Hand-over after the visit to a materials laboratory. They need a field emission scanning electron microscope with an X-ray detector and a light spectrometer: fine surface images, elements, and the sample's own light, all from one spot. Similar laboratories have asked too; plan for 60 a year.

**Use**
- Images to 2 nm at 25 kV, on an upper floor beside a busy corridor.
- X-ray take-off between 30° and 40°.
- Light either as a spectrum or all at once, into the infrared. The light detector must be kept cold; liquid nitrogen is poured by hand.
- Samples up to 200 g on 12.7 mm pin stubs. Movement 40 × 40 mm sideways, 20 mm in height, a full turn, and tilt from −10° to 65°.
- One seated operator changes samples by hand. The stub must come at least 40 mm clear of the chamber.
- Chamber at 10⁻⁵ mbar, gun at 10⁻⁸ mbar. A sample change must not cost the gun its vacuum.

**Site**
- Floor space 2.8 × 1.3 m, height 2.1 m, total mass up to 800 kg. It all passes a 1 m door with the detectors off.
- One 230 V, 16 A socket. Air at 6 bar, nitrogen at 0.2 bar, water at 20 °C and 2 l/min.
- The backing pump stands in a service room and arrives as a KF25 hose.
- X-ray leakage no more than 1 µSv/h at 100 mm from any surface.

**Money**
Works cost up to €180,000.

**Maker**
An instrument builder with machining, sheet-metal, welding and clean-assembly shops. Outside suppliers offer castings, forgings, plastic and rubber moulding, extrusions, technical ceramics, brazing, plating, coil winding, circuit boards and vacuum components.

## Design

**Keeping the beam still**

Two nanometres beside a corridor means two things. Column, chamber and sample must be one stiff body, and that body must not follow the floor. I split the machine into an operator's desk with the supplies and a console with the microscope. A single frame would carry every keystroke and fan into the column, and would not turn through a 1 m door. The desk is 1400 × 890 × 750 and the console 760 wide.

Chamber and column stand on a 30 mm steel platform on four air isolators. Rubber mounts are cheaper, but at 3 mm of sag they resonate near 15.8/√3 = 9 Hz, where footsteps shake a floor. The site has air at 6 bar. I estimate the floating mass at 420 kg, against 4 × 150 = 600 kg of isolator capacity. Without air the platform sinks 2.5 mm onto four steel stops. The console top starts 4 mm above the covers, so it clears them even then. Screws from below into the same stops lock the platform for transport.

The turbomolecular pump hangs under the chamber. The foreline valve is bolted to the frame, with a bellows between, so the hose from the service room can hardly shake the platform. The price is a steady sideways pull: 908 mm² × 0.101 N/mm² = 92 N. Whether the isolators hold the platform within the 3.5 mm of play round its transport screws has still to be calculated.

**Getting the sample out**

The chamber is turned 45° toward the desk, so that the seated operator can reach it. An airlock would spare the chamber from venting, but it adds a valve, a pump line and a transfer rod. Instead the whole stage is built on the door. A hinged door would bring the seal down on one edge first; mine slides out square on two Ø20 rods.

Travel is 165 mm. The sample point lies 112 behind the seal face, so the stub's centre comes 53 outside and its inner edge 47. Door and stage weigh about 32 kg. Fully out, each rod carries 157 N at 195 mm from the middle of its front bush, which gives 30,600/785 = 39 MPa. No latch is needed: air on about 0.066 m² presses the door shut with 6.7 kN.

The chamber could be cast, welded or milled. A casting risks pores that leak, and welded plates distort and leave seams. At 60 a year I mill it from a block, about half of which becomes chips. The cost aim decides the material: S235 steel, nickel plated, instead of stainless. The steel also screens stray magnetic fields, which stainless would not. Away from ports and screw holes the chamber's walls are at least 29 mm thick.

Tilt turns about the door's normal, through the sample point, so the spot stays under the beam. A drum passes through the door on two thin bearings and an O-ring, which leaves the motor in air. Its 0.3 N·m through a 120:1 worm, at an efficiency of a third, gives 12 N·m. The worm's lead angle is 3.6°, so it locks itself. On the drum sit height, Y, X and rotation, each with a small vacuum stepper. The height axis lifts about 1.2 kg including a 200 g sample, or 12 N, and is rated at 45 N.

**Holding the gun's vacuum**

A valve in the column shuts before the chamber is vented. Its spring closes it when air or power fails. Ion pumps hung on the side would need long pipes and put their magnets off the axis, so I use two ring-shaped pump elements inside the column, with nickel-alloy shields round the beam.

Small holes do the rest. The valve's 2 mm throat passes about 0.1 l/s against the lower pump's 2 l/s, a ratio of 20. A 0.4 mm hole in a 0.2 mm disc passes about 0.01 l/s against the upper pump's 10 l/s, about 1000. From 5 × 10⁻⁶ mbar in the chamber the gun's outgassing, not the sample, should then set its pressure. That is why it is baked at 150 °C, and why its outer joints are sealed with metal, not rubber. Two metal C-rings seal the condenser lens. Eight M6 screws at 7 kN each press on a 247 mm ring line with about 225 N/mm.

The gun runs at up to 30 kV. Sixteen millimetres of alumina lie between its outermost pin and earth, 1.9 kV/mm on average. At the 1.5 mm pin itself the field is several times that, and this peak must be worked out before release. On the air side, silicone potting is squeezed over a tapered ceramic cup, so that no air is left in the field.

The objective has 2000 turns at up to 0.5 A. Focusing 30 kV needs about 900 ampere-turns. The coil's 16.5 Ω then makes at most 4.1 W, little enough to leave without water. Its iron is annealed S235, turned, and each section centres in the next by a short register.

**Three detectors round a 10 mm gap**

A short working distance helps resolution, so the lens ends 10 mm above the sample. The X-ray detector looks in at 34° and slides back 50 mm on a bellows.

The light mirror is 8 mm thick and fits the gap with 1 mm above and below. Left there, it would block the other detectors and the tilting stage, so a screw draws it out by 140 mm. Outside, two levers send the light over a grating or straight to the nitrogen-cooled photomultiplier. A lab jack carries the spectrometer's weight, so it does not hang on the chamber port.

**Making sixty a year**

Sixty machines do not pay for press tools or injection moulds. Covers, boxes and controller cases are laser-cut and bent, which asks for straight folds and open corners. Frames are welded, mostly from sawn hollow section. Column parts are turned, so nearly everything is round about the beam, with ports added on the mill. The few shaped covers are polyurethane, cast in soft or open moulds. Only the light detector's elbow is sand-cast, because its five branches would waste a large block.

I buy the pumps, gauges, isolators, emitter, X-ray sensor, most optics, motors, guides, power supplies, displays and computer.

Assembly starts with the welded frames, isolators and platform. Then come chamber, pump and foreline. The column is stacked in clean conditions from the objective upward, with a pin at each joint up to the valve. The stage is built on the door and slid in, and the detectors follow. Next come the swing-out electronics boxes, then the desk, built separately with its supplies, and the last cables and covers, before leak test, bake and alignment.

**Against the customer's list**

- 2 nm at 25 kV: to be tested. The supply reaches 30 kV.
- Corridor vibration: to be tested on site.
- X-ray take-off: met, 34° with the sample level and 10 mm under the lens.
- Spectrum or all the light: both paths are there, and the nitrogen is to be poured by hand into a flask on the floor; infrared sensitivity is to be tested.
- Stage: single movements met, with 50 × 50 × 25 mm, a full turn and −15° to 75°. Combined movements at steep tilt bring the tables near the lens. The touch alarm senses only the sample and its platter, not the tables, so the free range has to be worked out and set as travel limits, then tested.
- 200 g sample: met on the height axis, 12 N of 45 N, and on tilt, where the lifted weight asks about 1 N·m of 12. The pin's grip at steep tilt is to be tested.
- Stub clear of the chamber: met, 47 mm with the tables centred. The reach from a chair is to be tested.
- Chamber and gun pressure: to be tested, also across a sample change.
- Size: met. The hardware measures 2461 × 1125 × 1844 mm, and the cables behind it, with the X-ray detector drawn back, add less than 100 to the depth.
- 1 m door: met. The desk is the widest unit, about 932 mm over the outlet strip on its back.
- Mass: 720 kg by estimate, to be weighed.
- Supply: met in running, 3000 W or 13 A; the isolating transformer's full 3500 VA would be 15.2 A. Whether its inrush trips the site's breaker is to be tested.
- Water: met. The pump's 180 W warms 1 l/min by about 2.6 K.
- Air, nitrogen, KF25 hose and pin stubs: met, by a 6 bar manifold, a nitrogen union to the vent valve, a KF25 flange on the foreline valve and a 3.2 mm bore for the stub's pin.
- X-ray leakage: to be tested. The weak places are the chamber camera's 5 mm window, the 10 mm aluminium port covers, the X-ray detector's aluminium tube and thin bellows, and the light path, so I measure there first. Ten millimetres of aluminium let through about 5% of 30 keV rays, so these covers must become steel, as must the detector's tube and the spectrometer's far wall, which faces the light tube; the bellows needs a steel sleeve whose thickness and sliding fit have to be worked out, as does the shielding of the camera's window.
- Works cost: not costed; parts, labour and bought units have yet to be added up against the €180,000. The plated steel chamber, bent cases, bought units and one housing design used for two column heads serve it.

Two more drawbacks remain. The nitrogen funnel's rim is 1.84 m up, so filling needs a step. And without an airlock, every sample change vents the whole chamber.

I accept the second, not the first: on a loose step someone could fall, or spill liquid nitrogen over face and hands. The nitrogen must instead be poured into a flask with a relief valve on the floor, from which the site's nitrogen gas at 0.2 bar presses it up an insulated hose to a vented lid in the funnel's place: 20,000/(808 × 9.81) = 2.5 m of lift, against 1.84 m. How the filling stops before the lid overflows has still to be worked out. Neither this filling line nor the shielding against X-rays is drawn in the model below yet, and it can't be released without both.

design.py (build123d, millimetres) builds the pieces and their assembly, and ends with product, the parts list, where each made piece names the folder of its shop programs. Its other words: bodies: what moves as one, the first standing still; joins: how the copies of a body hold; joints: a tree, each at 0 in the pose drawn; stops: copies that meet at the end of a range; couples: gears, screws, belts and cables; followers: pushed along until they touch; springs: their two ends; order: each copy with the way it comes from, and how far; show: about six seconds of the product at work; beside: lies by the product; carries: the load of its use; yearly: how many are made in a year; spec: the ratings, loads, sizes and flows of such a product; drives: what moves each axis; tools: tool points with their payload; unit: two parts of one bought reducer or screw; harnesses: wires and cables with their ends, holds and runs, cut to length; tolerances: datums, sizes and fits that matter, by piece. Part 1 of 9:

FILE: design.py
"""Field emission scanning electron microscope with X-ray detector and light spectrometer."""

from collections import namedtuple
from functools import cache
from math import atan, cos, degrees, pi, radians, sin, sqrt, tan

from build123d import *


CUT = Mode.SUBTRACT
TOP, FRONT, SIDE = Plane.XY, Plane.XZ, Plane.YZ
FLIP = Rot(180, 0, 0)
ABOVE, BELOW, AHEAD, BEHIND, RIGHT, LEFT = Location(), FLIP, FRONT.location, FRONT.location * FLIP, SIDE.location, SIDE.location * FLIP


def polar(r, angle):
    return r * cos(radians(angle)), r * sin(radians(angle))


def circle(d, n, start=90):
    """n places on a pitch circle."""
    return [polar(d / 2, start + 360 * k / n) for k in range(n)]


def grid(xs, ys):
    return [(x, y) for x in xs for y in ys]


def shifted(points, dx, dy):
    return [(x + dx, y + dy) for x, y in points]


def both(a):
    return -a, a


def aim(azimuth, rise=0, out=0, z=0):
    """A face that looks away from the beam: its z points outward, its x lies level."""
    way = Vector(*polar(cos(radians(rise)), azimuth), sin(radians(rise)))
    return Plane(Vector(0, 0, z) + way * out, x_dir=(*polar(1, azimuth + 90), 0), z_dir=way)


# Desk: x from its left end, y from its front edge
desk_w, desk_d, desk_h, desk_t = 1400, 890, 750, 25
cabinet_front, cabinet_lift = 490, 10
cheek_w, cheek_t = 55, 2
bearer_w, bearer_t, bearer_front = 50, 12, 50
cabinet_d = desk_d - cabinet_front
cabinet_mid = cabinet_front + cabinet_d / 2
cabinet_top = desk_h - desk_t - bearer_t
rail_w, rail_h, rail_l, tube_wall = 30, 50, desk_w - 2 * cheek_w, 4
rail_y = (cabinet_d - rail_w) / 2
panel_low, panel_high, panel_t = cabinet_lift + rail_h, cabinet_top - rail_h, 1.2
panel_screw_x, panel_screw_y = (-560, 0, 560), 13
bearer_x = (2 + bearer_w / 2, desk_w / 2, desk_w - 2 - bearer_w / 2)
bearer_holes = grid((0,), (30, 230, 400, 620))
gusset_t, gusset_off = 4, 18
foot_w, foot_l, foot_heel, foot_toe, foot_t = 40, 450, 76, 42, 3
foot_x = (cheek_w / 2, desk_w - cheek_w / 2)
floor_t = 5
floor_z = panel_low + floor_t
# Supplies on the cabinet floor: x and y from its middle
Supply = namedtuple("Supply", "x y length depth high ports")
supplies = gun_supply, transformer, dc_supply, ion_supply = Supply(410, 0, 420, 280, 260, 2), Supply(-510, 0, 220, 200, 210, 2), Supply(-270, 0, 180, 280, 130, 5), Supply(85, -112, 160, 60, 170, 4)
gun_outlet = Plane((0, gun_supply.depth / 2, 130), z_dir=(0, 1, 0))
gun_plug_l, gun_plug_screws = 120, [polar(19, angle) for angle in (0, 150)]
back_low, back_high, back_notch, floor_earth = cabinet_lift + 5, cabinet_top - 5, (0, 185, 135), grid((-150, 168), (155,))

# Mains panel, the left part of the cabinet's back: x from its middle, y from the floor, z inward
mains_w, mains_t = 320, 2
mains_x = (mains_w - rail_l) / 2 + 4
mains = Pos(desk_w / 2 + mains_x, desk_d) * AHEAD
mains_screw_x, back_screw_x, back_screw_z = both(130), (-290, 210, 610), (panel_low - rail_h / 2, panel_high + rail_h / 2)
din_y, din_l, din_screws, module, terminal_y, terminal_z = 520, 300, grid((-103.5, 136), (0,)), 18, 42.5, 24
duct_off, duct_l, duct_w, duct_h, duct_screws = 95, 306, 30, 40, grid(both(144), (0,))
contactor_x, standby_x, breaker_x, neutral_x, earth_x, riser_x = (-126, 0, 36), -90, (-72, -54, -36), 72, 108, 144
inlet_xy, isolator_xy, outlet_xy, panel_earth = (-126, 205), (-126, 310), (72, 310), (-90, 250)
C20, C14, C13, ROCKER = (32, 24), (28, 48), (32, 24), (22, 30)  # cut-outs of snap-in parts
strip_xy, strip_l, strip_screws, strip_outlets, strip_entry = (122, 225), 330, grid((0,), both(158)), grid((0,), range(-126, 127, 28)), (0, 120)
power_board_xy, power_board, fan_xy = (-5, 300), (100, 80), (0, 150)
fan_w, fan_t, fan_screws, standoff_h = 120, 25, grid(both(52.5), both(52.5)), 10
outer_nuts = [*shifted(din_screws, 0, din_y), *shifted(duct_screws, 0, din_y - duct_off), *shifted(duct_screws, 0, din_y + duct_off), *shifted(fan_screws, *fan_xy)]
inner_nuts = shifted(strip_screws, *strip_xy)

# Card rack for 100 x 160 Eurocards with DIN 41612 connectors: y toward the cabinet's back
rack_xy, rack_w, rack_t, rack_bar, rack_y, rack_z, rack_pitch = (5, 55), 300, 2, 10, 80.3, 96, 122.5
rack_bars, rack_feet = grid(both(rack_y), (rack_z - rack_pitch / 2, rack_z + rack_pitch / 2)), grid(both(rack_w / 2 + 12), both(60))
rack_face, rack_top = rack_y + rack_bar / 2, rack_z + (rack_pitch + rack_bar) / 2
card_x, card_l, card_h, card_gap, card_row = (-120, -82, -44), 160, 100, 12.4, 7.1
bay_x, bay_w, tray_screws = -80, 130, grid((-101, -63), both(rack_y))
backplane_t, backplane_screws = 2.4, grid((-132, -25, 55, 132), both(rack_pitch / 2))
lane_x = (11, 23, 37, 46, 71, 100, 113, 163, 124, 134)  # where the cables leave the rack
comb_t, comb_top, comb_l, comb_tie, comb_finger, comb_screws = 1.5, 9, 30, 18, 5, [(x, 0) for x, _ in backplane_screws[4::2]]

# Button pod
pod_w, pod_d, pod_h, pod_skew, pod_lean, pod_wall, pod_rim = 208, 458, 55, 19, 14, 4, 27
pod_y = desk_d - pod_d
pod_bosses, pod_wire_x = grid((75, 170), (138, 398)), 120
pod_face = aim(pod_skew - 90, pod_lean)
pod_buttons = grid((56, 79, 102, 146, 184), (31,))
pod_lid = [*[(x, 24 + x * tan(radians(pod_skew)), 3) for x in (pod_rim, pod_w - pod_rim)], (pod_w - pod_rim, pod_d - 6, 3), (pod_rim, pod_d - 6, 3)]

# Console: x and y from the middle of its footprint
console = Pos(1790, 400, 0)
console_w, console_d = 760, 800
cover_w, cover_t, cover_low, cover_high = 55, 1.5, 40, 708
frame_x, frame_y, frame_top = 305, 350, 685  # half the opening, half the depth, height
leg_w, leg_d, leg_low, leg_plate_t = 60, 80, 40, 12
leg_places = grid(both(frame_x + leg_w / 2), both(frame_y - leg_d / 2))
top_rail, sill_h, sill_d, sill_low = 50, 100, 40, 95
window_low, window_high = sill_low + sill_h, frame_top - top_rail
frame_gusset, gusset_in, strip_t = 60, tube_wall + 1, 8
cover_screw_x, cover_screw_z = 316, (65, 660)
rear_screws = grid(both(250), (sill_low + sill_h / 2, frame_top - top_rail / 2))
isolator_x, isolator_y, isolator_d, isolator_low = 250, 235, 76, 520
isolator_places = [console * Pos(x, y, 0) * Rot(0, 0, 0 if y < 0 else 180) for x, y in grid(both(isolator_x), both(isolator_y))]
tie_rods, tie_rod_l, dish_t, hanger_t = circle(96, 3), 190, 6, 8
platform_w, platform_d, platform_t, platform_z = 700, 760, 30, 722
top_low, top_z, top_lip = 712, 770, 25
top_screws, lifting_eyes = grid(both(280), both(120)), grid(both(310), (0,))
# With the air off the platform lands on its four posts. Their screws run clear through the hangers, limit its rise and sway, and are screwed home for transport
down_stops, down_stop_d, down_stop_hole, float_gap = grid(both(188), both(276)), 30, 15, 2.5
down_stop_l = platform_z - float_gap - frame_top
cable_hole, cable_hole_d = (-140, 258), 64
hanger_earth, platform_earth = (-100, 182), (-100, 120)  # a strap earths the column across the isolators
rear_lanes = range(310, 400, 25)  # cables pass behind the chamber, clear of the door's rods
beam_xy = (10, -10)
socket_plate_at, socket_plate_t = console * Pos(-150, frame_y - top_rail, 400), 4
# Sockets on its shelf
stage_socket, coaxial_sockets, pump_sockets, air_socket = (12, -62), grid((-20, 12), (-104,)), grid((44, 76), (-24,)), (76, -62)
round_sockets = [(12, -24), (44, -62), (-20, -62), (-20, -24), (44, -104), (76, -104), (108, -62)]
interlock_sockets = [(108, -24), (108, -104), (92, -83)]
pump_socket_l = 20

# Swing boxes in the console's front
SwingBox = namedtuple("SwingBox", "left right low high deep")
swing_t, swing_front = 1.5, -355
lens_box, vacuum_box = SwingBox(-245, 275, 212, 470, 91.5), SwingBox(-243, 240, 490, 630, 51.5)
hinge_x, hinge_y, hinge_h, hinge_hole = -278, -frame_y - 4, 44, 13
lens_hinges, vacuum_hinges = (240, 420), (509, 555)
lens_locks, vacuum_locks = (240, 442), (530,)
ear_t, lock_x, leaf_pitch = 2, 295, 28
swing_open = 134
lens_spacers = [*grid((-248, 0, 248), (-119,)), *grid(both(248), (119,))]
vacuum_spacers = grid(both(215), both(52))
vacuum_window = (20, 140, -34, 21)
board_spacers = grid((-115, 150), both(45))
lens_plugs, lens_hoods, plug_y = (20, 72), (130, 215), 75
plug_studs, hood_studs, plug_cut, hood_cut = grid(both(17), (0,)), grid(both(23.5), (0,)), (24, 9), (42.6, 11.6)  # D-sub 25
hood_body = (41.3, 10.7)  # D-sub shell size 3
vacuum_plug, vacuum_hood = (-160, -25), (-160, 22)
earth_bar_x, earth_bar_screws, earth_bar_studs, gusset_earth, shelf_earth = -115, grid(both(33), (0,)), grid((-21, -7, 7, 21), (0,)), (12, -35), (-4, -85)
# Inside the lens box: x to the right, y down
lens_board, lens_sink, sink_t, fin_h = (20, 240, -75, 95), (-130, 18), 6, 40
lens_board_screws, lens_sink_screws = grid((38, 136, 234), (-69, 89)), grid((-124, -8), (-62, 82))
power_places, power_leads, power_pitch, power_pad, power_bush = grid((5,), range(-62, 83, 24)), 20, 1.7, 0.2, 2.5

# Chamber: u to the right, v away from the door, z up, all from the sample point
chamber_turn, sample_z = -45, 985
beam = console * Pos(*beam_xy, sample_z) * Rot(0, 0, chamber_turn)
half_w, chamber_front, chamber_back, facet_v = 170, 112, 160, 72
chamber_low, chamber_top, crease_z, crease_in = -195, 140, 80, 16
facet_out = (half_w + facet_v) / sqrt(2)
room = [(-80, -130, 25), (80, -130, 25), (130, -80, 25), (130, 60, 25), (85, 105, 25), (-85, 105, 25), (-130, 60, 25), (-130, -80, 25)]
room_back = 62
room_steps = [(105, -118, 80, 95), (60, -80, 60, 122)]  # half width, floor, ceiling, back
leaning_faces = ((180, half_w), (135, facet_out), (90, chamber_back))
electron_recess = (58, 45, 96, 6)  # half width, from, to, depth
door_sensor, door_sensor_well = (-112, -182), 36
door_cord, door_cord_off, door_groove = 3.53, 10.5, 3.1
column_bore, pump_bore = 125, 102
seat_screws, pump_screws = circle(205, 4, 45), circle(134, 6)
chamber_eyes = [(125, -85), (-60, 105)]  # for M10 eye bolts, either side of the centre of gravity
rod_d, rod_places, bush_d, bush_l, bush_back = 20, grid(both(135), (-162,)), 26, 30, 100
rod_seat, rod_well = 8, 36
bush_closing = 0.06  # bushes are bored over size: pressed in, they close by 0.035 and run with 0.065
door_t, door_travel = 30, 165
port_ring = (59.5, 3)
# Ports: seat, its diameter, bore, screw circle, O-ring
electron_port = (aim(180, 20, 165), 88, 44, 74, port_ring)
xray_port = (aim(135, 34, 180), 84, 26, 70, (36, 2.5))
diffraction_port = (aim(180, 0, half_w - 6, -42), 110, 70, 96, (76, 2.5))
spare_port = (aim(135, 0, facet_out - 1, -100), 76, 30, 62, (36, 2.5))
gauge_port = (aim(45, 0, facet_out - 1, -60), 76, 30, 62, (36, 2.5))
camera_port = (aim(90, 12, 155), 76, 26, 62, (36, 2.5))
camera_window, camera_window_z = (24, 0, 5), 8  # set in vacuum epoxy; the air presses it onto its seat
light_z = 5
light_port = (aim(0, 0, half_w - 1, light_z), 88, 44, 74, port_ring)
ports = (electron_port, xray_port, diffraction_port, spare_port, gauge_port, camera_port, light_port)
flange_t = 10
hose_clamp_face = Plane((-half_w, -65, -158), x_dir=(0, -1, 0), z_dir=(-1, 0, 0))
hose_clamp_screws = grid((0,), both(22))

# Pumping line under the chamber
pump_tube_l, ring_web = 170, 3.9
pump_inlet = console * Pos(*beam_xy, sample_z + chamber_low - pump_tube_l)
claw_grip, claw_places = 12 + ring_web / 2, [pump_inlet * Rot(0, 0, 22.5 + 45 * k) * Pos(72, 0, -ring_web / 2) for k in range(8)]
turbo_at = pump_inlet * Pos(0, 0, -ring_web)
turbo_outlet = aim(90, 0, 100, -180)
foreline_at, kf_stub, foreline_valve_l, bellows_l, tee_l, tee_socket = turbo_at * turbo_outlet.location, 20, 100, 83, 48, 1
tee_z, tee_branch = ring_web + kf_stub + bellows_l + tee_l / 2, 21.5
foreline_valve_z = tee_z + tee_l / 2 - tee_socket + kf_stub + ring_web
foreline_end = foreline_valve_z + foreline_valve_l
# Only a bellows hangs on the floating pump; the valve, and with it tee, gauge and the backing pump's hose, is screwed to a post of the frame
foreline_valve_w, foreline_post, anchor_screws = 48, (40, 20, 4, 275), grid(both(18), (foreline_valve_l / 2 + 12,))  # post: web, flange, wall, length
foreline_post_at = console * Pos(beam_xy[0] - foreline_valve_w / 2, frame_y - sill_d / 2, window_low) * Rot(0, 0, 90)
anchor_face = Plane(foreline_at * Pos(0, 0, foreline_valve_z) * SIDE.offset(foreline_valve_w / 2).location)
screen_slot, screen_web, screen_t = 1.2, 0.3, 0.5
pump_ports, pump_port_out, pump_socket = grid((0,), (-70, -100, -130)), 92, aim(0, 0, 78, -185)  # vent, water out, water in

# Services: on a plate behind the rear cover
service_at, service_t, service_w, service_d, service_h = console * Pos(175, frame_y - 1, window_low), 4, 230, 250, 70
service_unions = grid((-80, -40, 0, 80), (40,))  # nitrogen, water out, water in, air
manifold_xy, manifold_l, manifold_w = (-35, -150), 110, 25
manifold_ports, manifold_screws = grid((-42, -18, 2, 22, 42), (0,)), grid((-27, 32), (8,))
pilot_screws, pilot_ring, pilot_h = [(-8, 6), (8, -6)], (7.5, 1.5), 34
junction_xy, junction_screws, junction_ports, junction_h = (-20, -215), grid(both(72), (0,)), grid((-52, -26, 0, 26, 52), (0,)), 26
junction_feeds = grid(both(35), (13,))  # control, supply
isolator_port = aim(0, 0, isolator_d / 2 - 2, 25)
isolator_turns = (30, 150, 150, 30)

# Door: x to the right, y up, z outward from the seal face
door_face = FRONT.offset(chamber_front)
door = beam * door_face.location
handle_y, handle_h, handle_t, handle_post = -157, 28, 8, 30
handle_screws = grid(both(100), (handle_y,))
current_port, current_screws = (103, 55), circle(46, 3)
drum_d, drum_collar, drum_end, drum_screws = 60, 9, 76, circle(48, 4, 45)
tilt_bearing = (60, 78, 10)
tilt_module, tilt_teeth, worm_d, wheel_z, wheel_w = 1, 120, 16, 47, 8
worm_x = -(tilt_module * tilt_teeth + worm_d) / 2
worm_at = door * Plane((worm_x, 0, wheel_z), x_dir=(1, 0, 0), z_dir=(0, 1, 0)).location
worm_span, worm_block_t, worm_block_screws, tilt_motor_z = 30, 10, (-26, -15), 68
tilt_bracket_screws, tilt_motor_screws = grid((worm_x - 24, worm_x + 24), (85, 108)), grid(both(8.5), (0,))
coupling_z, coupling_screws = 43, grid((0,), (4.5, 14.5))
tilt_socket, tilt_index_r, tilt_index_angle = (-90, 168), 48, 100
tilt_cover_h, tilt_cover_wall, tilt_cover_vent = 44, 3, (-10, 130)
tilt_cover = [(-105, -108, 6), (66, -108, 6), (66, chamber_top, 6), (-31, chamber_top, 3), (-31, 218, 6), (-105, 218, 6)]
tilt_cover_screws = [(-44, 126), (52, -94), (-91, -94)]
hub_d, hub_l, hub_lid_t, hub_screws = 112, 80, 4, circle(104, 3, 130)
hub_lobe, lobe_d, lobe_h, hub_floor, hub_wall, outlet_seat = (-62, -14), 44, 64, 6, 8, 18
hub_board_d, hub_board_holes, hub_board_z, board_t = 90, circle(78, 3, 0), 16, 1.6
hub_outlet = Plane((*hub_lobe, 42), x_dir=(0, 0, 1), z_dir=(*polar(1, 230), 0))
hub_knobs = [(-32, 3), (27, 19), (-17, -33), (20, -33)]
tilt_range = (-15, 75)

# Stage slides: x along the travel, z up from the bed
z_slide = Plane((0, -95, -35), x_dir=(0, 0, -1), z_dir=(0, 1, 0))
y_slide = Plane((0, 0, -65), x_dir=(0, -1, 0), z_dir=(0, 0, 1))
x_slide = Plane((0, 0, -49), x_dir=(1, 0, 0), z_dir=(0, 0, 1))
xy_travel, z_up, z_down = 25, 5, 20
guide_y, guide_h, guide_l = 21, 8, 85
rail_holes, block_holes, nut_holes = grid((-37.5, -22.5, 22.5, 37.5), (0,)), grid(both(6.5), both(6)), grid((0,), both(5.5))
rail_screws = [(x, y + side) for side in both(guide_y) for x, y in rail_holes]
table_screws = [(x, y + side) for side in both(guide_y) for x, y in block_holes] + nut_holes
table_seat, knee_t, nut_l, screw_z, motor_x, stage_lead = 3.5, 7.5, 10, 3, -60, 0.5
motor_wall, sensor_l, sensor_hole, sensor_gap, sensor_y = 2.5, 14, 9, 0.5, 7
clamp_x, clamp_y, clamp_hole = -47, 24, (-5, 0)
motor_holes, motor_pilot = grid(both(8), (screw_z + 8,)), 15
table_top, turn_worm_y, turn_worm_z, turn_motor_x, turn_ratio = -27, 18.7, -21, -18, 60
platter_top, stub_head = -12, 3
wire_eyes = [(6, 5), (7, -2), (-7, -2), (-6, 5), (0, -7)]
platter_d, platter_sleeve_d, wiper_r, wiper_angle, wiper_press = 26, 25, 26, -50, 0.3
platter_bore, platter_race, platter_bearing_d, platter_bearing_h = 10, 15.4, 21, 5
# Home sensors look along their -x; wires pass along a clamp's y
home_sensors = [Pos(z_down + nut_l / 2 + sensor_gap, sensor_y), *[Rot(0, 0, 180) * Pos(xy_travel + nut_l / 2 + sensor_gap, y) for y in both(sensor_y)]]
turn_sensor, turn_clamp = Rot(0, 0, 180) * Pos(15.5, 0, table_top), Pos(-26, -22, table_top) * Rot(0, 0, 180)
tilt_sensor = Rot(0, 0, tilt_index_angle) * Pos(tilt_index_r + 2 + sensor_gap, 0, door_t)
wire_clamps = [Pos(clamp_x, clamp_y), Pos(clamp_x, -clamp_y)]

# Column: heights of its joints over the sample
working_distance, column_d, objective_d, neck_d, cap_d = 10, 152, 204, 116, 140
neck_z, valve_z, condenser_z, gun_z, gun_top, cap_z, column_top = 192, 262, 325, 406, 503, 545, 642
cf_gap = 0.7
liner_d, liner_gland, core_d, core_bore, disc_t = 8, (10.3, 2), 44, 30, 0.2
liner_bore, liner_top, disc_d, valve_throat = 6, gun_z + 2.7, 7, 2
pole_register, cap_register, register_h, register_play = 86, 70, 1.5, 0.04  # each section centres in the next
lens_bore, gap_ring_z, gap_ring_h, pole_t, pole_tip = 115, 106, 10, 12, 28
# 900 ampere-turns focus 30 kV on the sample point; at 1000 the core carries 1.8 mWb at 0.95 T, its flange at 0.85 T
lens_core, pole_cone_z, ferrite_d, ferrite_z, ferrite_l = 60, 86, 35, 92, 95
stop_pilot, stop_thread, board_room, liner_seat = (9.1, 10), (9, 16), 16, 10  # pilot and thread: diameter, depth in the pole
liner_foot = pole_tip + stop_thread[1] + 1
former_w, former_flange, former_pitch, scan_coil, wire_lane = 14, 3, 28, (13, 19, 4), 12.6
scan_z, scan_turns = 72, (45, 0, 0, 0)  # stigmator, lower and upper deflector, stigmator: the beam rocks about the pole's tip
coil_board_d, solder_room, lead_hole_r, lead_slot = 66, 3, 61, 5
coil_board_z = neck_z + solder_room
condenser_cap_t, condenser_gap, condenser_room, chase_r = 10, 4, 34, 55
align_z = (gun_z - condenser_z - former_pitch - former_flange) / 2
objective_screws, pole_screws, neck_screws = circle(186, 6, 15), circle(156, 4, 45), circle(136, 6, 15)
valve_screws, column_foot = circle(100, 3, 5), 15
# Eight M6 x 110 through gun chamber and condenser, 7 kN each: 225 N a mm on both C-rings, which seat with 70
column_screws, column_screw_seat, metal_seal = circle(136, 8, 22.5), condenser_z + 100, (81, 2.4, 1.9)  # C-ring: outside, free height, groove depth
# A pin at each joint up to the valve block sets its angle, so that the bypass meets it: place and height of the joint
column_pins = yoke_pin, pole_pin, neck_pin, valve_pin = [([polar(r, angle)], z) for r, angle, z in ((93, 45, chamber_top), (78, 0, neck_z - pole_t), (68, 45, neck_z), (50, 65, valve_z))]
pin_tight, pin_slip, pin_sunk = 3.98, 4.02, 12
condenser_cap_screws = circle(110, 3, 80)
cf100_holes, cf16_holes = circle(130.3, 16, 11.25), circle(27, 6)
CF100, CF16 = (120.6, 115.3), (21.4, 18.3)  # recess, knife edge
condenser_notches = [aim(azimuth, 0, 73, 5.5) for azimuth in (180, 270, 20)]
condenser_seam, fixture_face, fixture_holes = 12, aim(272, 0, 72.5, 282), grid(both(10), (-3,))
condenser_tommy_holes = [aim(azimuth, 0, column_d / 2, 20) for azimuth in (148, 238, 328)]
head_seat, head_l, head_d, head_screws = 54, 78, 78, circle(64, 3, 105)
aperture_face, blanker_face = aim(-62, 0, head_seat, 233), aim(225, 0, head_seat, 241)
aperture_travel, aperture_lead, barrel_end, key_z, keeper_z = 9, 0.8, 131, 92, 123
aperture_pitch = 3 * aperture_lead  # the knob clicks once a turn: three clicks from hole to hole
aperture_mid = 1.5 * aperture_pitch
aperture_range = [round(aperture_mid + half, 2) for half in both(aperture_travel / 2)]
barrel_nose_d, barrel_nose_l, fine_ring_l, click_z, click_r, click_ball, click_dimple = 27.5, 6, 14, 10, 8.8, 2.5, 2.1
aperture_marks = [polar(23, angle) for angle in range(60, 121, 20)]
barrel_spigot, barrel_float, shoulder_l = 48, 0.6, 4
valve_azimuth, valve_stroke, bonnet_l = 35, 10, 65
valve_face = aim(valve_azimuth, 0, 70, 290)
valve_air, valve_switch, valve_cover = (0, 25), (0, 62), (0, 36)
wedge, gate_lift = 10, 0.2  # the seat slopes, so that the ring lifts off as the gate draws back
valve_seat = Plane((0, 3.7, -70), x_dir=(1, 0, 0), z_dir=(0, *polar(1, -wedge)))
gate_face = Plane(Pos(0, -gate_lift, valve_stroke) * valve_seat.location)
strip_screw, aperture_holes = aperture_travel + 6, (0.03, 0.04, 0.05, 0.1)
gate_key, gate_key_y = polar(21, valve_azimuth), -4.8
head_floor, head_spigot, head_bolts, stem_gland, centring_z = 50, 4, circle(26, 4, 45), (13.1, 2.8), 69
cross_face, return_face = (aim(side, 0, barrel_spigot / 2, centring_z) for side in (180, 0))
blanker_screws, blanker_rod, blanker_gap, blanker_sleeve, blanker_nose = grid(both(9), (0,)), 2.5, 0.4, 4, 8 - head_seat
blanker_turn = Rot(0, 0, -90)  # of its housing and barrel
blanker_off = (blanker_rod + blanker_gap) / 2
bypass_azimuth, bypass_r, bypass_z, bypass_flange_t = 166, 130, 282, 6
bypass_xy, bypass_face = polar(bypass_r, bypass_azimuth), aim(bypass_azimuth, 0, 72, bypass_z)
bypass_screws, elbow_screws = circle(44, 3, 60), [(-17.5, -14), (17.5, 14)]
upper_pump_face, lower_pump_face, pump_out_face = aim(90, 0, 70, 452), aim(90, 0, 70, 305), aim(135, 0, 70, 452)
pinch_face = aim(45, 0, 70, 452)
upper_pump, lower_pump = (102, 48, 30), (68, 20, 17)  # outside, bore, height
gun_floor, lower_pump_z, feed_pin, shield_t = 12, condenser_z - 23, 27, 0.8
anode_r, anode_collar, anode_notches = 20, (22.3, 19, 24), circle(45.4, 4, 0)  # collar: radius, from, to
# Gun: heights over the emitter's tip
tip_z, nose_z, nose_d, step_z, step_d, flare_z, insulator_d, collar_z, collar_d, insulator_top = 461, 16, 22, 28, 40, 50, 60, 61, 64, 101
well_z, well_d, cup_taper, potting_squeeze, ring_skirt = 71, 38, 2.5, 0.3, 8
pin_d, pin_l, lead_rise, lead_bend, contact_d, contact_l, head_nose, lead_crimp = 1.5, 62, 33, 3, 2.6, 8, 22, 6
gun_pins = [(0, -2.5, nose_z + 4), (0, 2.5, nose_z + 4), (9, 0, nose_z), (-13, 0, step_z)]  # filament, filament, suppressor, extractor
sleeve_d, spigot_d, spigot_h, cap_roof, cap_screw_z, cap_groove, cap_pad_t = 78, 96, 15, 14, 8, 2.5, 20
cone_screw_l, cone_point = 8, 1.9
guard_face = aim(90, 0, 62, 0)
guard_studs, guard_stud_l = grid(both(38), (425, 478)), 65
jacket_from, jacket_to = 152, 388
band_low, band_high, band_t = 25, 65, 1.5
thermostat_face, cap_switch_azimuth, cap_switch_screw = aim(135, 0, 75, 488), 90, 71
earth_face = aim(135, 0, 75, 420)
jacket_screws = [aim(a, 0, column_d / 2, z) for a in (jacket_from + 15, jacket_to - 15) for z in (gun_z + 14, gun_top - 26)]  # clear of the column's screws
cap_screws = [aim(a, 0, spigot_d / 2, cap_z + cap_screw_z) for a in range(90, 360, 120)]
plug_azimuth, objective_azimuth, condenser_azimuth = 140, 105, 130
gun_plug_face = aim(plug_azimuth, 0, cap_d / 2 - 2, 578)
heater_face, condenser_socket, objective_socket = aim(135, 0, 73, 390), aim(condenser_azimuth, 0, 73, 346), aim(objective_azimuth, 0, 100, 165)
heater_screws, heater_ear = grid(both(17.5), (0,)), 3

# Electron detector: z outward from its port
electron = beam * electron_port[0].location
electron_neck, electron_l, electron_w, electron_high, electron_seam, electron_low = 40, 170, 74, 52, -24, -53
electron_screws, preamp_screws = circle(36, 3), grid(both(31), (8, electron_l - 8))
socket_screws = [(-27, -14), (27, 42)]
bias_pins, guide_nose = [polar(18.5, angle) for angle in (30, 150)], 8  # cage, scintillator
bias_boot_d, bias_boot_l = 7.5, 20
collector_l, collector_spigot = 85, 12
preamp_ledge, preamp_board_screws = 42, grid(both(19), both(69))

# X-ray detector: z from the sample point along its axis
xray = beam * xray_port[0].offset(-180).location
xray_seat, xray_plate, xray_plate_t, xray_block_t, xray_back = 180, 360, 22, 30, 728
xray_front = xray_plate + xray_plate_t + bellows_l
xray_w, xray_h, xray_drop, xray_corner, xray_wall = 92, 118, -18, 22, 2.5
xray_nose, xray_travel, finger_d = 45, 50, 19
xray_rods, xray_screw_y, xray_lead = grid(both(17), (-58,)), -52, 1
xray_plate_screws = circle(58, 4, 45)
bellows_d, bellows_bore, weld_lip = 42, 26, 2
xray_bridge = xray_front + xray_block_t + xray_travel
xray_motor = xray_bridge + 30
sink_screws, xray_motor_screws, xray_nut_screws = grid(both(26), (0,)), grid(both(13), both(13)), grid((0,), both(9))
xray_rod_d, xray_bush_d, xray_sink_low, xray_bracket_t, xray_bracket_screws = 12, 16, -28, 3, grid(both(23), (12,))
xray_board_z, xray_board_screws, xray_sink_top = 80, grid(both(15), both(50)), 20

# Spectrometer: x outward along its axis from the near wall, y away from the door
light_out = 255
light = beam * Pos(light_out, 0, light_z)
case_w, case_d, case_low, case_high, case_t, face_t = 255, 140, -65, 405, 12, 10
case_seams = (case_low, 4, 317, case_high)
face_screw_z = [(low + 22, high - 22) for low, high in zip(case_seams, case_seams[1:])]
back_plate_screw_z = (-43, 170, 383)
face_y, deck_screw_y = (case_d - face_t) / 2, 40
wall_screws = [*grid((-face_y,), sum(face_screw_z, ())), *grid((face_y,), back_plate_screw_z), *grid(both(deck_screw_y), (case_low + case_t / 2, case_high - case_t / 2))]
light_flange_screws, light_ring_t = circle(104, 4, 45), 8
light_port_l, light_flange_t = light_out - light_ring_t - half_w + 1, 18
# The light tube's guide floats in the port: two fine screws, each against a plunger, bring the mirror's focus onto the beam under vacuum
guide_nose_d, guide_flange_d, guide_flange_t, guide_float, guide_room, guide_ring = 32, 48, 13, 0.6, 0.06, (36, 2.5)
guide_seat = Plane(Pos(0, 0, light_port_l - guide_flange_t) * FLIP)
trim_faces = [aim(side, 0, guide_flange_d / 2, light_port_l - 7) for side in (90, 180, 270, 0)]  # height, cross, and their plungers
slit_knobs, mirror_levers, counter_at = grid((100, 202), (45,)), grid((56, 196), (78,)), (148, 270)
grating_x, grating_z, grating_mount_x, grating_circle = 151, 141, 198, circle(36, 3, 30)
grating_screws = [(grating_mount_x + x, grating_z + z) for x, z in grating_circle]
grating_at = light * Pos(grating_x, face_t - case_d / 2, grating_z) * Rot(-90, 0, 0)
grating_holder_at = grating_at * Pos(0, 0, 37) * Rot(0, 0, 180)  # the ruled face looks up at both mirrors
grating_sensor = Rot(0, 0, 160) * Pos(23.5, 0, 38)  # sees the holder's corner at zero order
grating_socket, counter_bush = (grating_x, 95), 14
focus_mirrors, focus_tilt = grid((100, 202), (0,)), 6.6  # each leans toward the grating
post_w, post_l, flat_t, arm_from, arm_t, fold_swing = 16, 70, 3, 18, 8, 35
post_off = post_w / 2 + flat_t
fold_post = (Pos(slit_knobs[0][0] - mirror_levers[0][0], -mirror_levers[0][1]) * Pos(*polar(post_off, -45))).position
direct_x = 231  # with the entrance mirror out, two mirrors here lift all the light straight to the detector
exit_post = (Pos(direct_x - mirror_levers[1][0], slit_knobs[1][1] - mirror_levers[1][1]) * Pos(*polar(post_off, 135))).position
mirror_travel, mirror_screw_z, mirror_lead, light_tube_d = 140, -30, 1.25, 24
carriage_x, carriage_l, lens_radius = case_t + mirror_travel, 20, 63
mirror_screw_play = 0.4  # at the far wall; the air holds the screw against the near one
outlet_z, elbow_x, elbow_top, outlet_screws = 45, 72, 133, circle(48, 3, 270)
elbow_middle, elbow_arm, elbow_side = Plane((elbow_x, 0, 0)), 52, 42
elbow_ports = [Plane(elbow_middle.location * face.location) for face in (SIDE.offset(elbow_arm), FRONT.offset(elbow_side))]
elbow_up, elbow_floor, elbow_bore, elbow_thread, riser_screws = 33, -20, 30.5, 32, circle(42, 3)
cryostat_at = light * Pos(case_w + elbow_x, 0, outlet_z + elbow_top)
cryostat_d, cryostat_l, wrap_from, wrap_l, filler_from, filler_l = 82, 450, 52, 300, 478, 156
wrap_ties = range(45, wrap_l, 90)
jack_x, jack_h = 130, 95
jack_at = light * Pos(jack_x, 0, top_z - sample_z - light_z)
packing_h = sample_z + light_z + case_low - top_z - jack_h

# Controllers on the desk: width, depth, height
sheet_t, rubber_foot_h = 1.5, 8
desk_unit, amplifier, camera_unit = (315, 410, 92), (320, 260, 104), (362, 245, 72)
desk_unit_at = Pos(398, 665, desk_h + rubber_foot_h)
amplifier_at = Pos(414, 702, desk_unit_at.position.Z + desk_unit[2] + rubber_foot_h)
camera_unit_at = Pos(409, 698, amplifier_at.position.Z + amplifier[2] + rubber_foot_h)
unit_feet = grid(both(125), both(95))
slope_run, slope_nose = 122, 22
slope_face = Plane((-desk_unit[0] / 2, -desk_unit[1] / 2, slope_nose), x_dir=(1, 0, 0), z_dir=(0, slope_nose - desk_unit[2], slope_run))
tie_bar = 10
# Where the skin lies on a tie bar: under the nose, at the foot and head of the slope, and on top
skin_seats = [Pos(0, -desk_unit[1] / 2, 11) * AHEAD, *[slope_face.location * Pos(desk_unit[0] / 2, up) for up in (14, 126)], Pos(0, 150, desk_unit[2])]
tie_bar_places = [seat * Pos(0, 0, -sheet_t - tie_bar / 2) for seat in skin_seats]
tie_bars = [(place.position.Y, place.position.Z) for place in tie_bar_places]
skin_screws = grid(both(138), (0,))
slope_knobs = [(95, 88), (238, 92), (272, 92), (68, 50), (103, 50), (238, 62), (275, 62)]
slope_dials, slope_keys, slope_switches = grid((130, 165, 200), (85,)), grid((135, 185, 238), (34,)), [(28, 48)]
amplifier_knobs = [*grid((-130, -67, 100, 135), (31, 72)), (65, 72)]
amplifier_switches, amplifier_meters = grid((-32, -5, 22, 65), (22,)), grid((-32, -3, 18), (66,))
camera_switches, camera_jacks = grid((-119, -29, 34, 79), (28,)), grid((117, 142), (32,))
bush_thread, slope_lamp = 10, (58, 86)
slope_holes = [*slope_knobs, *slope_dials, *slope_keys, *slope_switches, slope_lamp]
# Inside them: each board's y; what lies by the rear wall is placed from there
case_board, case_board_screws, case_board_y = (270, 70), grid((-129, 0, 129), both(29)), (-65, -45, -38)
case_supply_xy, case_supply_screws, case_earth = (0, -75), grid(both(35), (0,)), (-125, -85)
case_inlet, case_jacks = (-105, 38), grid((80, 115), (38,))

# Bought equipment on and by the desk
interface_at, interface_h = Pos(803, 520, desk_h) * Rot(0, 0, -4), 70
interface_ports, interface_rear = grid((-85, -50, 40, -15), (35,)), [(-176, 53), (-186, 12), (-164, 12), (-176, 29)]
computer_rear, bench_rear, chamber_display_rear, display_inlet = grid((0,), (410, 300, 270, 200)), [(60, 50), (-70, 40), (-20, 30), (15, 70)], grid((40, -40), (60,)), (-120, 230)
amplifier_socket, cryostat_socket = (25, 30), (0, 18)
display_at, display_screen = Pos(781, 468, desk_h + interface_h), (-206, 206, 198, 507)
knob_panel_at = Pos(828, 372, desk_h + interface_h)
knob_panel_face = Plane((0, 0, 16), x_dir=(1, 0, 0), z_dir=(0, -18, 100))
panel_knobs, focus_knob = grid((-190, -150, -92, -54, 62, 104, 166, 208), (48,)), [(4, 46)]
keyboard_at = Pos(675, 115, desk_h)
keyboard_face = Plane((0, 0, 14), x_dir=(1, 0, 0), z_dir=(0, -12, 172))
mouse_pad_at, mouse_at = Pos(1108, 216, desk_h) * Rot(0, 0, -12), Pos(1065, 228, desk_h + 3) * Rot(0, 0, 20)
chamber_display_at, computer_at = Pos(1240, 525, desk_h), Pos(-93, 300, 0)
processor_at, processor_h = Pos(785, 695, desk_h), 116
tube_supply_at = Pos(1022, 695, desk_h)

# Fasteners: head diameter and height, and clearance hole, by thread
cap_heads = {2: (3.8, 2), 3: (5.5, 3), 4: (7, 4), 5: (8.5, 5), 6: (10, 6), 8: (13, 8), 10: (16, 10)}
button_heads = {3: (5.7, 1.65), 4: (7.6, 2.2), 5: (9.5, 2.75)}
tapping_heads = {2.9: (5.5, 2.4), 4.2: (8, 3.5)}
hexagons = {4: (7, 2.8), 6: (10, 4), 8: (13, 5.3), 10: (16, 6.4)}
clear = {2: 2.4, 3: 3.4, 4: 4.5, 5: 5.5, 6: 6.6, 8: 9, 10: 11}
counterbore = {2: 4.3, 3: 6, 4: 7.5, 5: 9.5, 6: 11, 8: 14, 10: 17.5}
pilot = {2.9: 2.3, 4.2: 3.2}
clinch_hole = 5.4  # self-clinching nut M4
washer_t = condenser_gap
CENTRE = [(0, 0)]


# Features: each works on the part that is being built, between two heights over a plane

def outline(points):
    """A polygon; a third number rounds that corner."""
    with BuildSketch() as sketch:
        Polygon(*[p[:2] for p in points], align=None)
        for x, y, r in (p for p in points if len(p) > 2 and p[2]):
            fillet(sketch.vertices().sort_by_distance((x, y, 0))[0], r)
    return sketch.sketch


def prism(shape, z0, z1, on=TOP, mode=Mode.ADD):
    sketch = outline(shape) if isinstance(shape, list) else shape
    extrude(on.offset(z0) * sketch, z1 - z0, dir=on.z_dir, mode=mode)


def block(x0, x1, y0, y1, z0, z1, r=0, on=TOP, mode=Mode.ADD):
    prism([(x0, y0, r), (x1, y0, r), (x1, y1, r), (x0, y1, r)], z0, z1, on, mode)


def pads(w, h, z0, z1, at=CENTRE, r=0, on=TOP, mode=Mode.ADD):
    with BuildSketch() as sketch:
        with Locations(*at):
            RectangleRounded(w, h, r) if r else Rectangle(w, h)
    prism(sketch.sketch, z0, z1, on, mode)


def boss(d, z0, z1, at=CENTRE, on=TOP, mode=Mode.ADD):
    with BuildSketch() as sketch:
        with Locations(*at):
            Circle(d / 2)
    prism(sketch.sketch, z0, z1, on, mode)


def drill(d, z0, z1, at=CENTRE, on=TOP):
    boss(d, z0, z1, at, on, CUT)


def sunk(thread, z0, seat, z1, at, on=TOP):
    """Counterbored screw holes: clear from z0 to the seat, room for the head from there to z1."""
    drill(clear[thread], *sorted((z0, seat)), at, on)
    drill(counterbore[thread], *sorted((seat, z1)), at, on)


def hexagon(flats, z0, z1, on=TOP, mode=Mode.ADD):
    prism(circle(flats / cos(pi / 6), 6, 0), z0, z1, on, mode)


def turned(profile, on=TOP, mode=Mode.ADD, arc=360):
    """A profile of (radius, height) revolved about the plane's z."""
    half = Plane(on.origin, x_dir=on.x_dir, z_dir=-on.y_dir)
    revolve(half * outline(profile), Axis(on.origin, on.z_dir), arc, mode=mode)


def stepped(z, *steps, bore=0, on=TOP, mode=Mode.ADD):
    """A shaft from height z, in steps of (diameter, up to height)."""
    profile = [(bore / 2, z)]
    for d, to in steps:
        profile += [(d / 2, z), (d / 2, to)]
        z = to
    turned([*profile, (bore / 2, z)], on, mode)


def folded(line, t, z0, z1, on=TOP, r=None):
    """Sheet bent along a line of sharp corners; the metal lies to its left."""
    r = r or t
    points = [Vector(*p) for p in line]
    ways = [(b - a).normalized() for a, b in zip(points, points[1:])]
    near, far = [], []
    for p, a, b in zip(points, [ways[0], *ways], [*ways, ways[-1]]):
        turn = a.cross(b).Z
        q = p + Vector(0, 0, 1).cross(a + b) * (t / (1 + a.dot(b)))
        radii = (0, 0) if abs(turn) < 1e-9 else (r + t, r) if turn > 0 else (r, r + t)
        near.append((p.X, p.Y, radii[0]))
        far.append((q.X, q.Y, radii[1]))
    prism(near + far[::-1], z0, z1, on)


def tray(w, d, t, long_h, short_h, corner=0):
    """Sheet with four flanges folded up; those along x reach past the corner reliefs."""
    relief = 2 * t + 0.5
    folded([(-d / 2, long_h - corner), (-d / 2, 0), (d / 2, 0), (d / 2, long_h - corner)], t, relief - w / 2, w / 2 - relief, SIDE)
    folded([(-w / 2, short_h), (-w / 2, 0), (w / 2, 0), (w / 2, short_h)], t, relief - d / 2, d / 2 - relief, FRONT)
    for y in (-d / 2, d / 2 - t):
        prism([(0.3 - w / 2, relief), (w / 2 - 0.3, relief), (w / 2 - 0.3, long_h, corner), (0.3 - w / 2, long_h, corner)], y, y + t, FRONT)


def box_tube(w, h, length):
    pads(w, h, -length / 2, length / 2, r=tube_wall + 1, on=SIDE)
    pads(w - 2 * tube_wall, h - 2 * tube_wall, -length / 2, length / 2, r=1, on=SIDE, mode=CUT)


def groove_depth(cord):
    return round(0.76 * cord, 1)


def seal_groove(ring, on=TOP):
    """The groove of a face seal, in metal that lies above the plane; the ring hugs its inner wall."""
    bore, cord = ring
    stepped(0, (bore + 2.6 * cord, groove_depth(cord)), bore=bore, on=on, mode=CUT)


def in_groove(cord):
    return Pos(0, 0, groove_depth(cord) / 2)


def knife_edge(wall, tip, on):
    """The recess of a CF flange, in metal that lies under the plane."""
    fall = (wall - tip) / 2 * tan(radians(20))
    turned([(0, 0), (0, -1.2), (tip / 2 - 0.1, -1.2), (tip / 2, -0.65), (wall / 2, -0.65 - fall, 0.5), (wall / 2, 0)], on, CUT)


def cf16_port(on, depth):
    drill(36, 0, 10, on=on)
    knife_edge(*CF16, on)
    drill(16, -depth, 0, on=on)
    drill(4, -10, 0, cf16_holes, on)


def kf25_flange(length, on=TOP):
    """A KF25 flange whose face lies in the plane, with its tube under it."""
    turned([(12, -length), (14, -length), (14, -3 - 6 * tan(radians(15))), (20, -3), (20, 0), (13.1, 0), (13.1, -2.5), (12, -2.5)], on)


def port_flange(port, heads_sunk=True):
    _, seat, _, screws, ring = port
    turned([(0, 0), (seat / 2 - 1, 0), (seat / 2 - 1, flange_t - 1), (seat / 2 - 2, flange_t), (0, flange_t)])
    seal_groove(ring)
    drill(clear[4], 0, flange_t, circle(screws, 3))
    if heads_sunk:
        drill(counterbore[4], flange_t - 4, flange_t, circle(screws, 3))


def lowered(plane, z):
    """A plane of the column, seen from a piece that stands at height z."""
    return Plane(plane.origin - Vector(0, 0, z), x_dir=plane.x_dir, z_dir=plane.z_dir)


def top_edges(part, axis=Axis.Z, end=-1):
    return part.faces().sort_by(axis)[end].outer_wire().edges()


def lead_in(part, size, *rims):
    """Chamfers round edges about z, each given as (diameter, height)."""
    rounds = part.edges().filter_by(GeomType.CIRCLE)
    chamfer([e for d, z in rims for e in rounds if abs(e.radius - d / 2) < 0.01 and (e.arc_center - Vector(0, 0, z)).length < 0.01], size)


# Desk


@cache
def make_desk_top():
    with BuildPart() as part:
        block(0, desk_w, 0, desk_d, 0, desk_t, 8)
        fillet(top_edges(part), 5)
        fillet(top_edges(part, end=0), 3)
        drill(pilot[4.2], 0, 21, [(x + dx, bearer_front + y) for x in bearer_x for dx, y in bearer_holes])
        drill(4.5, 0, desk_t, [(x, pod_y + y) for x, y in pod_bosses])
        drill(10, 0, 6, [(x, pod_y + y) for x, y in pod_bosses])
        drill(30, 0, desk_t, [(pod_wire_x, cabinet_mid)])  # the pod's wires
    return part.part


@cache
def make_cabinet_cheek():
    with BuildPart() as part:
        y = cabinet_d / 2
        folded([(cheek_w, y - rail_w), (cheek_w, y), (0, y), (0, -y), (cheek_w, -y), (cheek_w, rail_w - y)], cheek_t, 0, cabinet_top - cabinet_lift)
    return part.part


@cache
def make_cabinet_rail():
    with BuildPart() as part:
        box_tube(rail_w, rail_h, rail_l)
        drill(4, -rail_w, 0, grid([*[mains_x + x for x in mains_screw_x], *back_screw_x], (0,)), FRONT)
        drill(4, 0, rail_h, grid(panel_screw_x, (panel_screw_y - rail_w / 2,)))
    return part.part


@cache
def make_desk_bearer():
    with BuildPart() as part:
        block(-bearer_w / 2, bearer_w / 2, 0, desk_d - bearer_front - 2, 0, bearer_t)
        drill(4.5, 0, bearer_t, bearer_holes)
    return part.part


@cache
def make_desk_gusset():
    with BuildPart() as part:
        reach = cabinet_front - bearer_front
        prism([(0, 0), (-reach, 0), (-reach, -5), (0, -40)], -gusset_t / 2, gusset_t / 2, SIDE)
    return part.part


@cache
def make_desk_foot():
    with BuildPart() as part:
        slope = atan((foot_heel - foot_toe) / foot_l)
        back = Plane((0, 0, foot_heel), x_dir=(1, 0, 0), z_dir=(0, -cos(slope), -sin(slope)))
        folded([(foot_w / 2, -90), (foot_w / 2, 0), (-foot_w / 2, 0), (-foot_w / 2, -90)], foot_t, -20, foot_l + 20, back)
        block(-foot_w, foot_w, -foot_l, 0, 0, foot_heel + 1, mode=Mode.INTERSECT)
    return part.part


@cache
def make_glide_block():
    with BuildPart() as part:
        pads(foot_w - 2 * foot_t, 30, 0, foot_toe - foot_t)
        chamfer(top_edges(part), 3)
        drill(8, 0, 30)
    return part.part


@cache
def make_cabinet_floor():
    with BuildPart() as part:
        pads(rail_l - 4, cabinet_d - 45, 0, floor_t)
        for supply in supplies:
            drill(5, 0, floor_t, supply_holes(supply), Plane(supply[:2]))
        drill(4, 0, floor_t, rack_feet, Plane(rack_xy))
        drill(4, 0, floor_t, floor_earth)
    return part.part


@cache
def make_knee_panel():
    with BuildPart() as part:
        tray(rail_l - 8, panel_high - panel_low, panel_t, 22, 22)
        drill(clear[4], -cabinet_top, cabinet_top, grid(panel_screw_x, (panel_screw_y,)), FRONT)
    return part.part

@cache
def make_cabinet_back():
    with BuildPart() as part:
        left, right, top = back_notch
        block(mains_x + mains_w / 2 + 2, rail_l / 2 - 4, back_low, back_high, -panel_t, 0, 3, FRONT)
        block(left, right, 0, top, -panel_t, 0, 12, FRONT, CUT)
        drill(clear[4], -panel_t, 0, grid(back_screw_x, back_screw_z), FRONT)
        drill(52, -panel_t, 0, [(gun_supply.x, floor_z + gun_outlet.origin.Z)], FRONT)
        pads(100, 6, -panel_t, 0, grid(range(-160, 481, 160), range(530, 611, 20)), 2.5, FRONT, CUT)
    return part.part


def corner_holes(size):
    return grid(both(size[0] / 2 - 5), both(size[1] / 2 - 5))


@cache
def make_mains_panel():
    with BuildPart() as part:
        half, t = mains_w / 2, mains_t
        block(2 * t + 0.5 - half, half - 2 * t - 0.5, back_low, back_high, -t, 0, 3)
        folded([(-half, 20), (-half, -t), (half, -t), (half, 20)], t, 3 - panel_high, -panel_low - 3, FRONT)
        drill(clear[4], -t, 0, [*grid(mains_screw_x, back_screw_z), panel_earth])
        drill(clinch_hole, -t, 0, outer_nuts + inner_nuts)
        for place, cut in ((inlet_xy, C20), (isolator_xy, ROCKER), (outlet_xy, C13)):
            pads(*cut, -t, 0, [place], 0.5, mode=CUT)
        drill(16, -t, 0, [strip_entry], Plane(strip_xy))
        drill(4.2, -t, 0, corner_holes(power_board), Plane(power_board_xy))
        for y in range(-45, 46, 10):
            pads(2 * round(sqrt(56 ** 2 - y * y)), 6, -t, 0, [(0, y)], 2.5, Plane(fan_xy), CUT)
    return part.part


def bare_board(size, holes, r=2, t=board_t):
    pads(*size, 0, t, r=r)
    drill(3.2, 0, t, holes)


@cache
def make_power_board():
    with BuildPart() as part:
        bare_board(power_board, corner_holes(power_board))
    return part.part


@cache
def make_rack_side():
    with BuildPart() as part:
        folded([(rack_w / 2, rack_top + 5), (rack_w / 2, 0), (rack_w / 2 + 20, 0)], rack_t, -rack_face - 8, rack_face + 8, FRONT)
        drill(clear[4], 0, rack_w, rack_bars, SIDE)
        drill(clear[4], 0, rack_t, rack_feet[2:])
    return part.part


@cache
def make_rack_rail():
    with BuildPart() as part:
        half = rack_w / 2
        pads(rack_bar, rack_bar, -half, half, on=SIDE)
        for x in (-half, half - 12):
            drill(4, x, x + 12, on=SIDE)
        drill(3, -rack_bar, rack_bar, [(x, 0) for x, _ in backplane_screws[::2]], FRONT)
        drill(3, -rack_bar, rack_bar, [(x, 0) for x, _ in tray_screws[::2]])
        drill(3.5, -rack_bar, rack_bar, grid(card_x, (0,)))
    return part.part


@cache
def make_rack_hood():  # carries the fan and keeps the cards in
    with BuildPart() as part:
        back = rack_face + 2 * rack_t
        folded([(back, -rack_pitch), (back, rack_t), (-rack_face, rack_t)], rack_t, bay_x - bay_w / 2, bay_x + bay_w / 2, SIDE)
        drill(fan_w - 5, 0, rack_t, [(bay_x, 0)])
        drill(clinch_hole, 0, rack_t, fan_screws, Plane((bay_x, 0)))
        drill(clear[3], 0, rack_t, tray_screws)
    return part.part


@cache
def make_cable_comb():  # each cable that leaves the rack is tied to a finger
    with BuildPart() as part:
        left, right = -4, rack_w / 2 - 3
        folded([(comb_l, comb_top), (0, comb_top), (0, -rack_bar / 2)], comb_t, left, right, SIDE)
        fingers = [left + comb_finger / 2, *sorted(x for x in lane_x if x < right), right - comb_finger / 2]
        for a, b in zip(fingers, fingers[1:]):
            pads(b - a - comb_finger, 10, comb_top - comb_t, comb_top, [((a + b) / 2, comb_tie)], 1, mode=CUT)
        drill(clear[3], -comb_t, 0, comb_screws, FRONT)
    return part.part


@cache
def make_backplane():
    with BuildPart() as part:
        bare_board((rack_w - 4, rack_pitch + 9), backplane_screws, t=backplane_t)
        drill(2.85, 0, backplane_t, grid([x - board_t / 2 + card_row - 0.3 for x in card_x], both(45)))  # DIN 41612
    return part.part


@cache
def make_card():
    with BuildPart() as part:
        block(0, card_l, -card_h / 2, card_h / 2, 0, board_t)
        drill(2.85, 0, board_t, grid((2.76,), both(44.45)))  # DIN 41612
    return part.part


def pod_block(inset, high, corner):
    """The pod's plan with its leaning button face, set in by a wall."""
    with BuildPart() as part:
        block(inset, pod_w - inset, 0, pod_d - inset, 0, high)
        split(bisect_by=pod_face.offset(-inset), keep=Keep.BOTTOM)
        fillet(part.edges().group_by(Axis.Z)[1], corner)
    return part.part


@cache
def make_button_pod():
    with BuildPart() as part:
        add(pod_block(0, pod_h, 6))
        fillet(top_edges(part), 3)
        add(pod_block(pod_wall, pod_h - 6, 3), mode=CUT)
        prism(offset(outline(pod_lid), 0.8, mode=Mode.PRIVATE), pod_h - 2, pod_h, mode=CUT)
        boss(12, 0, pod_h - 6, pod_bosses)
        drill(pilot[4.2], 0, 18, pod_bosses)
        drill(bush_thread + 0.2, -pod_wall - 1, 0, pod_buttons, pod_face)
    return part.part


@cache
def make_pod_lid():
    with BuildPart() as part:
        prism(pod_lid, 0, 2)
    return part.part


# Console


@cache
def make_frame_leg():
    with BuildPart() as part:
        box_tube(leg_w, leg_d, frame_top - leg_low)
        middle = (frame_top + leg_low) / 2
        drill(4, 0, leg_d, [(z - middle, cover_screw_x - frame_x - leg_w / 2) for z in cover_screw_z])
    return part.part


@cache
def make_leg_plate():
    with BuildPart() as part:
        pads(leg_w, leg_d, 0, leg_plate_t, r=tube_wall + 1)
        drill(16, 0, leg_plate_t)
    return part.part


@cache
def make_head_rail():
    with BuildPart() as part:
        box_tube(top_rail, top_rail, 2 * frame_x)
        drill(4, -top_rail, 0, [(x, 0) for x, _ in rear_screws[::2]], FRONT)
    return part.part


@cache
def make_sill_rail():
    with BuildPart() as part:
        box_tube(sill_d, sill_h, 2 * frame_x)
        drill(4, -sill_d, 0, [(x, 0) for x, _ in rear_screws[::2]], FRONT)
    return part.part


@cache
def make_side_rail():
    with BuildPart() as part:
        box_tube(top_rail, top_rail, 2 * (frame_y - leg_d))
    return part.part


@cache
def make_frame_gusset():
    with BuildPart() as part:
        prism([(0, 0), (frame_gusset, 0), (frame_gusset, -4), (4, -frame_gusset), (0, -frame_gusset)], -gusset_t / 2, gusset_t / 2, FRONT)
        drill(4, -gusset_t, gusset_t, [gusset_earth], FRONT)
    return part.part


@cache
def make_hinge_strip():
    with BuildPart() as part:
        block(0, 20, 0, strip_t, window_low, window_high - frame_gusset)
        drill(4, -strip_t, 0, [(hinge_x + frame_x - hinge_hole, z + dz) for z in lens_hinges + vacuum_hinges for dz in both(leaf_pitch / 2)], FRONT)
    return part.part


@cache
def make_lock_strip():
    with BuildPart() as part:
        block(-16, 0, 0, strip_t, window_low, window_high - frame_gusset)
        drill(5, -strip_t, 0, [(lock_x - frame_x, z) for z in lens_locks + vacuum_locks], FRONT)
    return part.part


@cache
def make_isolator_hanger():
    with BuildPart() as part:
        block(-frame_x, frame_x, isolator_y - frame_y + top_rail, 65, 0, hanger_t)
        drill(cable_hole_d + 4, 0, hanger_t, [(-cable_hole[0], isolator_y - cable_hole[1])])
        drill(4, 0, hanger_t, [(-hanger_earth[0], isolator_y - hanger_earth[1])])
        drill(down_stop_hole, 0, hanger_t, [(x, isolator_y + y) for x, y in down_stops if y < 0])
        for x in both(isolator_x):
            drill(isolator_d + 2, 0, hanger_t, [(x, 0)])
            drill(6, 0, hanger_t, [(x + dx, dy) for dx, dy in tie_rods])
    return part.part


@cache
def make_down_stop():  # screwed into the platform
    with BuildPart() as part:
        stepped(-down_stop_l, (down_stop_d, 0), (9.4, 3), (12, 18))
        lead_in(part, 1.2, (12, 18))
        drill(8, -down_stop_l, 20 - down_stop_l)
        drill(6, *both(down_stop_d), [(0, -5)], FRONT)  # for a tommy bar
    return part.part


@cache
def make_isolator_dish():
    with BuildPart() as part:
        boss(112, 0, dish_t)
        drill(clear[6], 0, dish_t, tie_rods)
        drill(clear[8], 0, dish_t)
    return part.part


@cache
def make_platform():
    with BuildPart() as part:
        pads(platform_w, platform_d, 0, platform_t, r=20)
        drill(156, 0, platform_t, [beam_xy])
        drill(cable_hole_d + 10, 0, platform_t, [cable_hole])
        drill(clear[10], 0, platform_t, seat_screws, Plane(Pos(*beam_xy) * Rot(0, 0, chamber_turn)))
        drill(cap_heads[8][0] + 0.5, 0, platform_t, grid(both(isolator_x), both(isolator_y)))  # a screw's head on each isolator locates it, so that it comes out downward
        sunk(5, platform_t, 13, 0, top_screws)
        drill(12, 0, platform_t, lifting_eyes + down_stops)
        drill(4, 0, 10, [platform_earth])
    return part.part
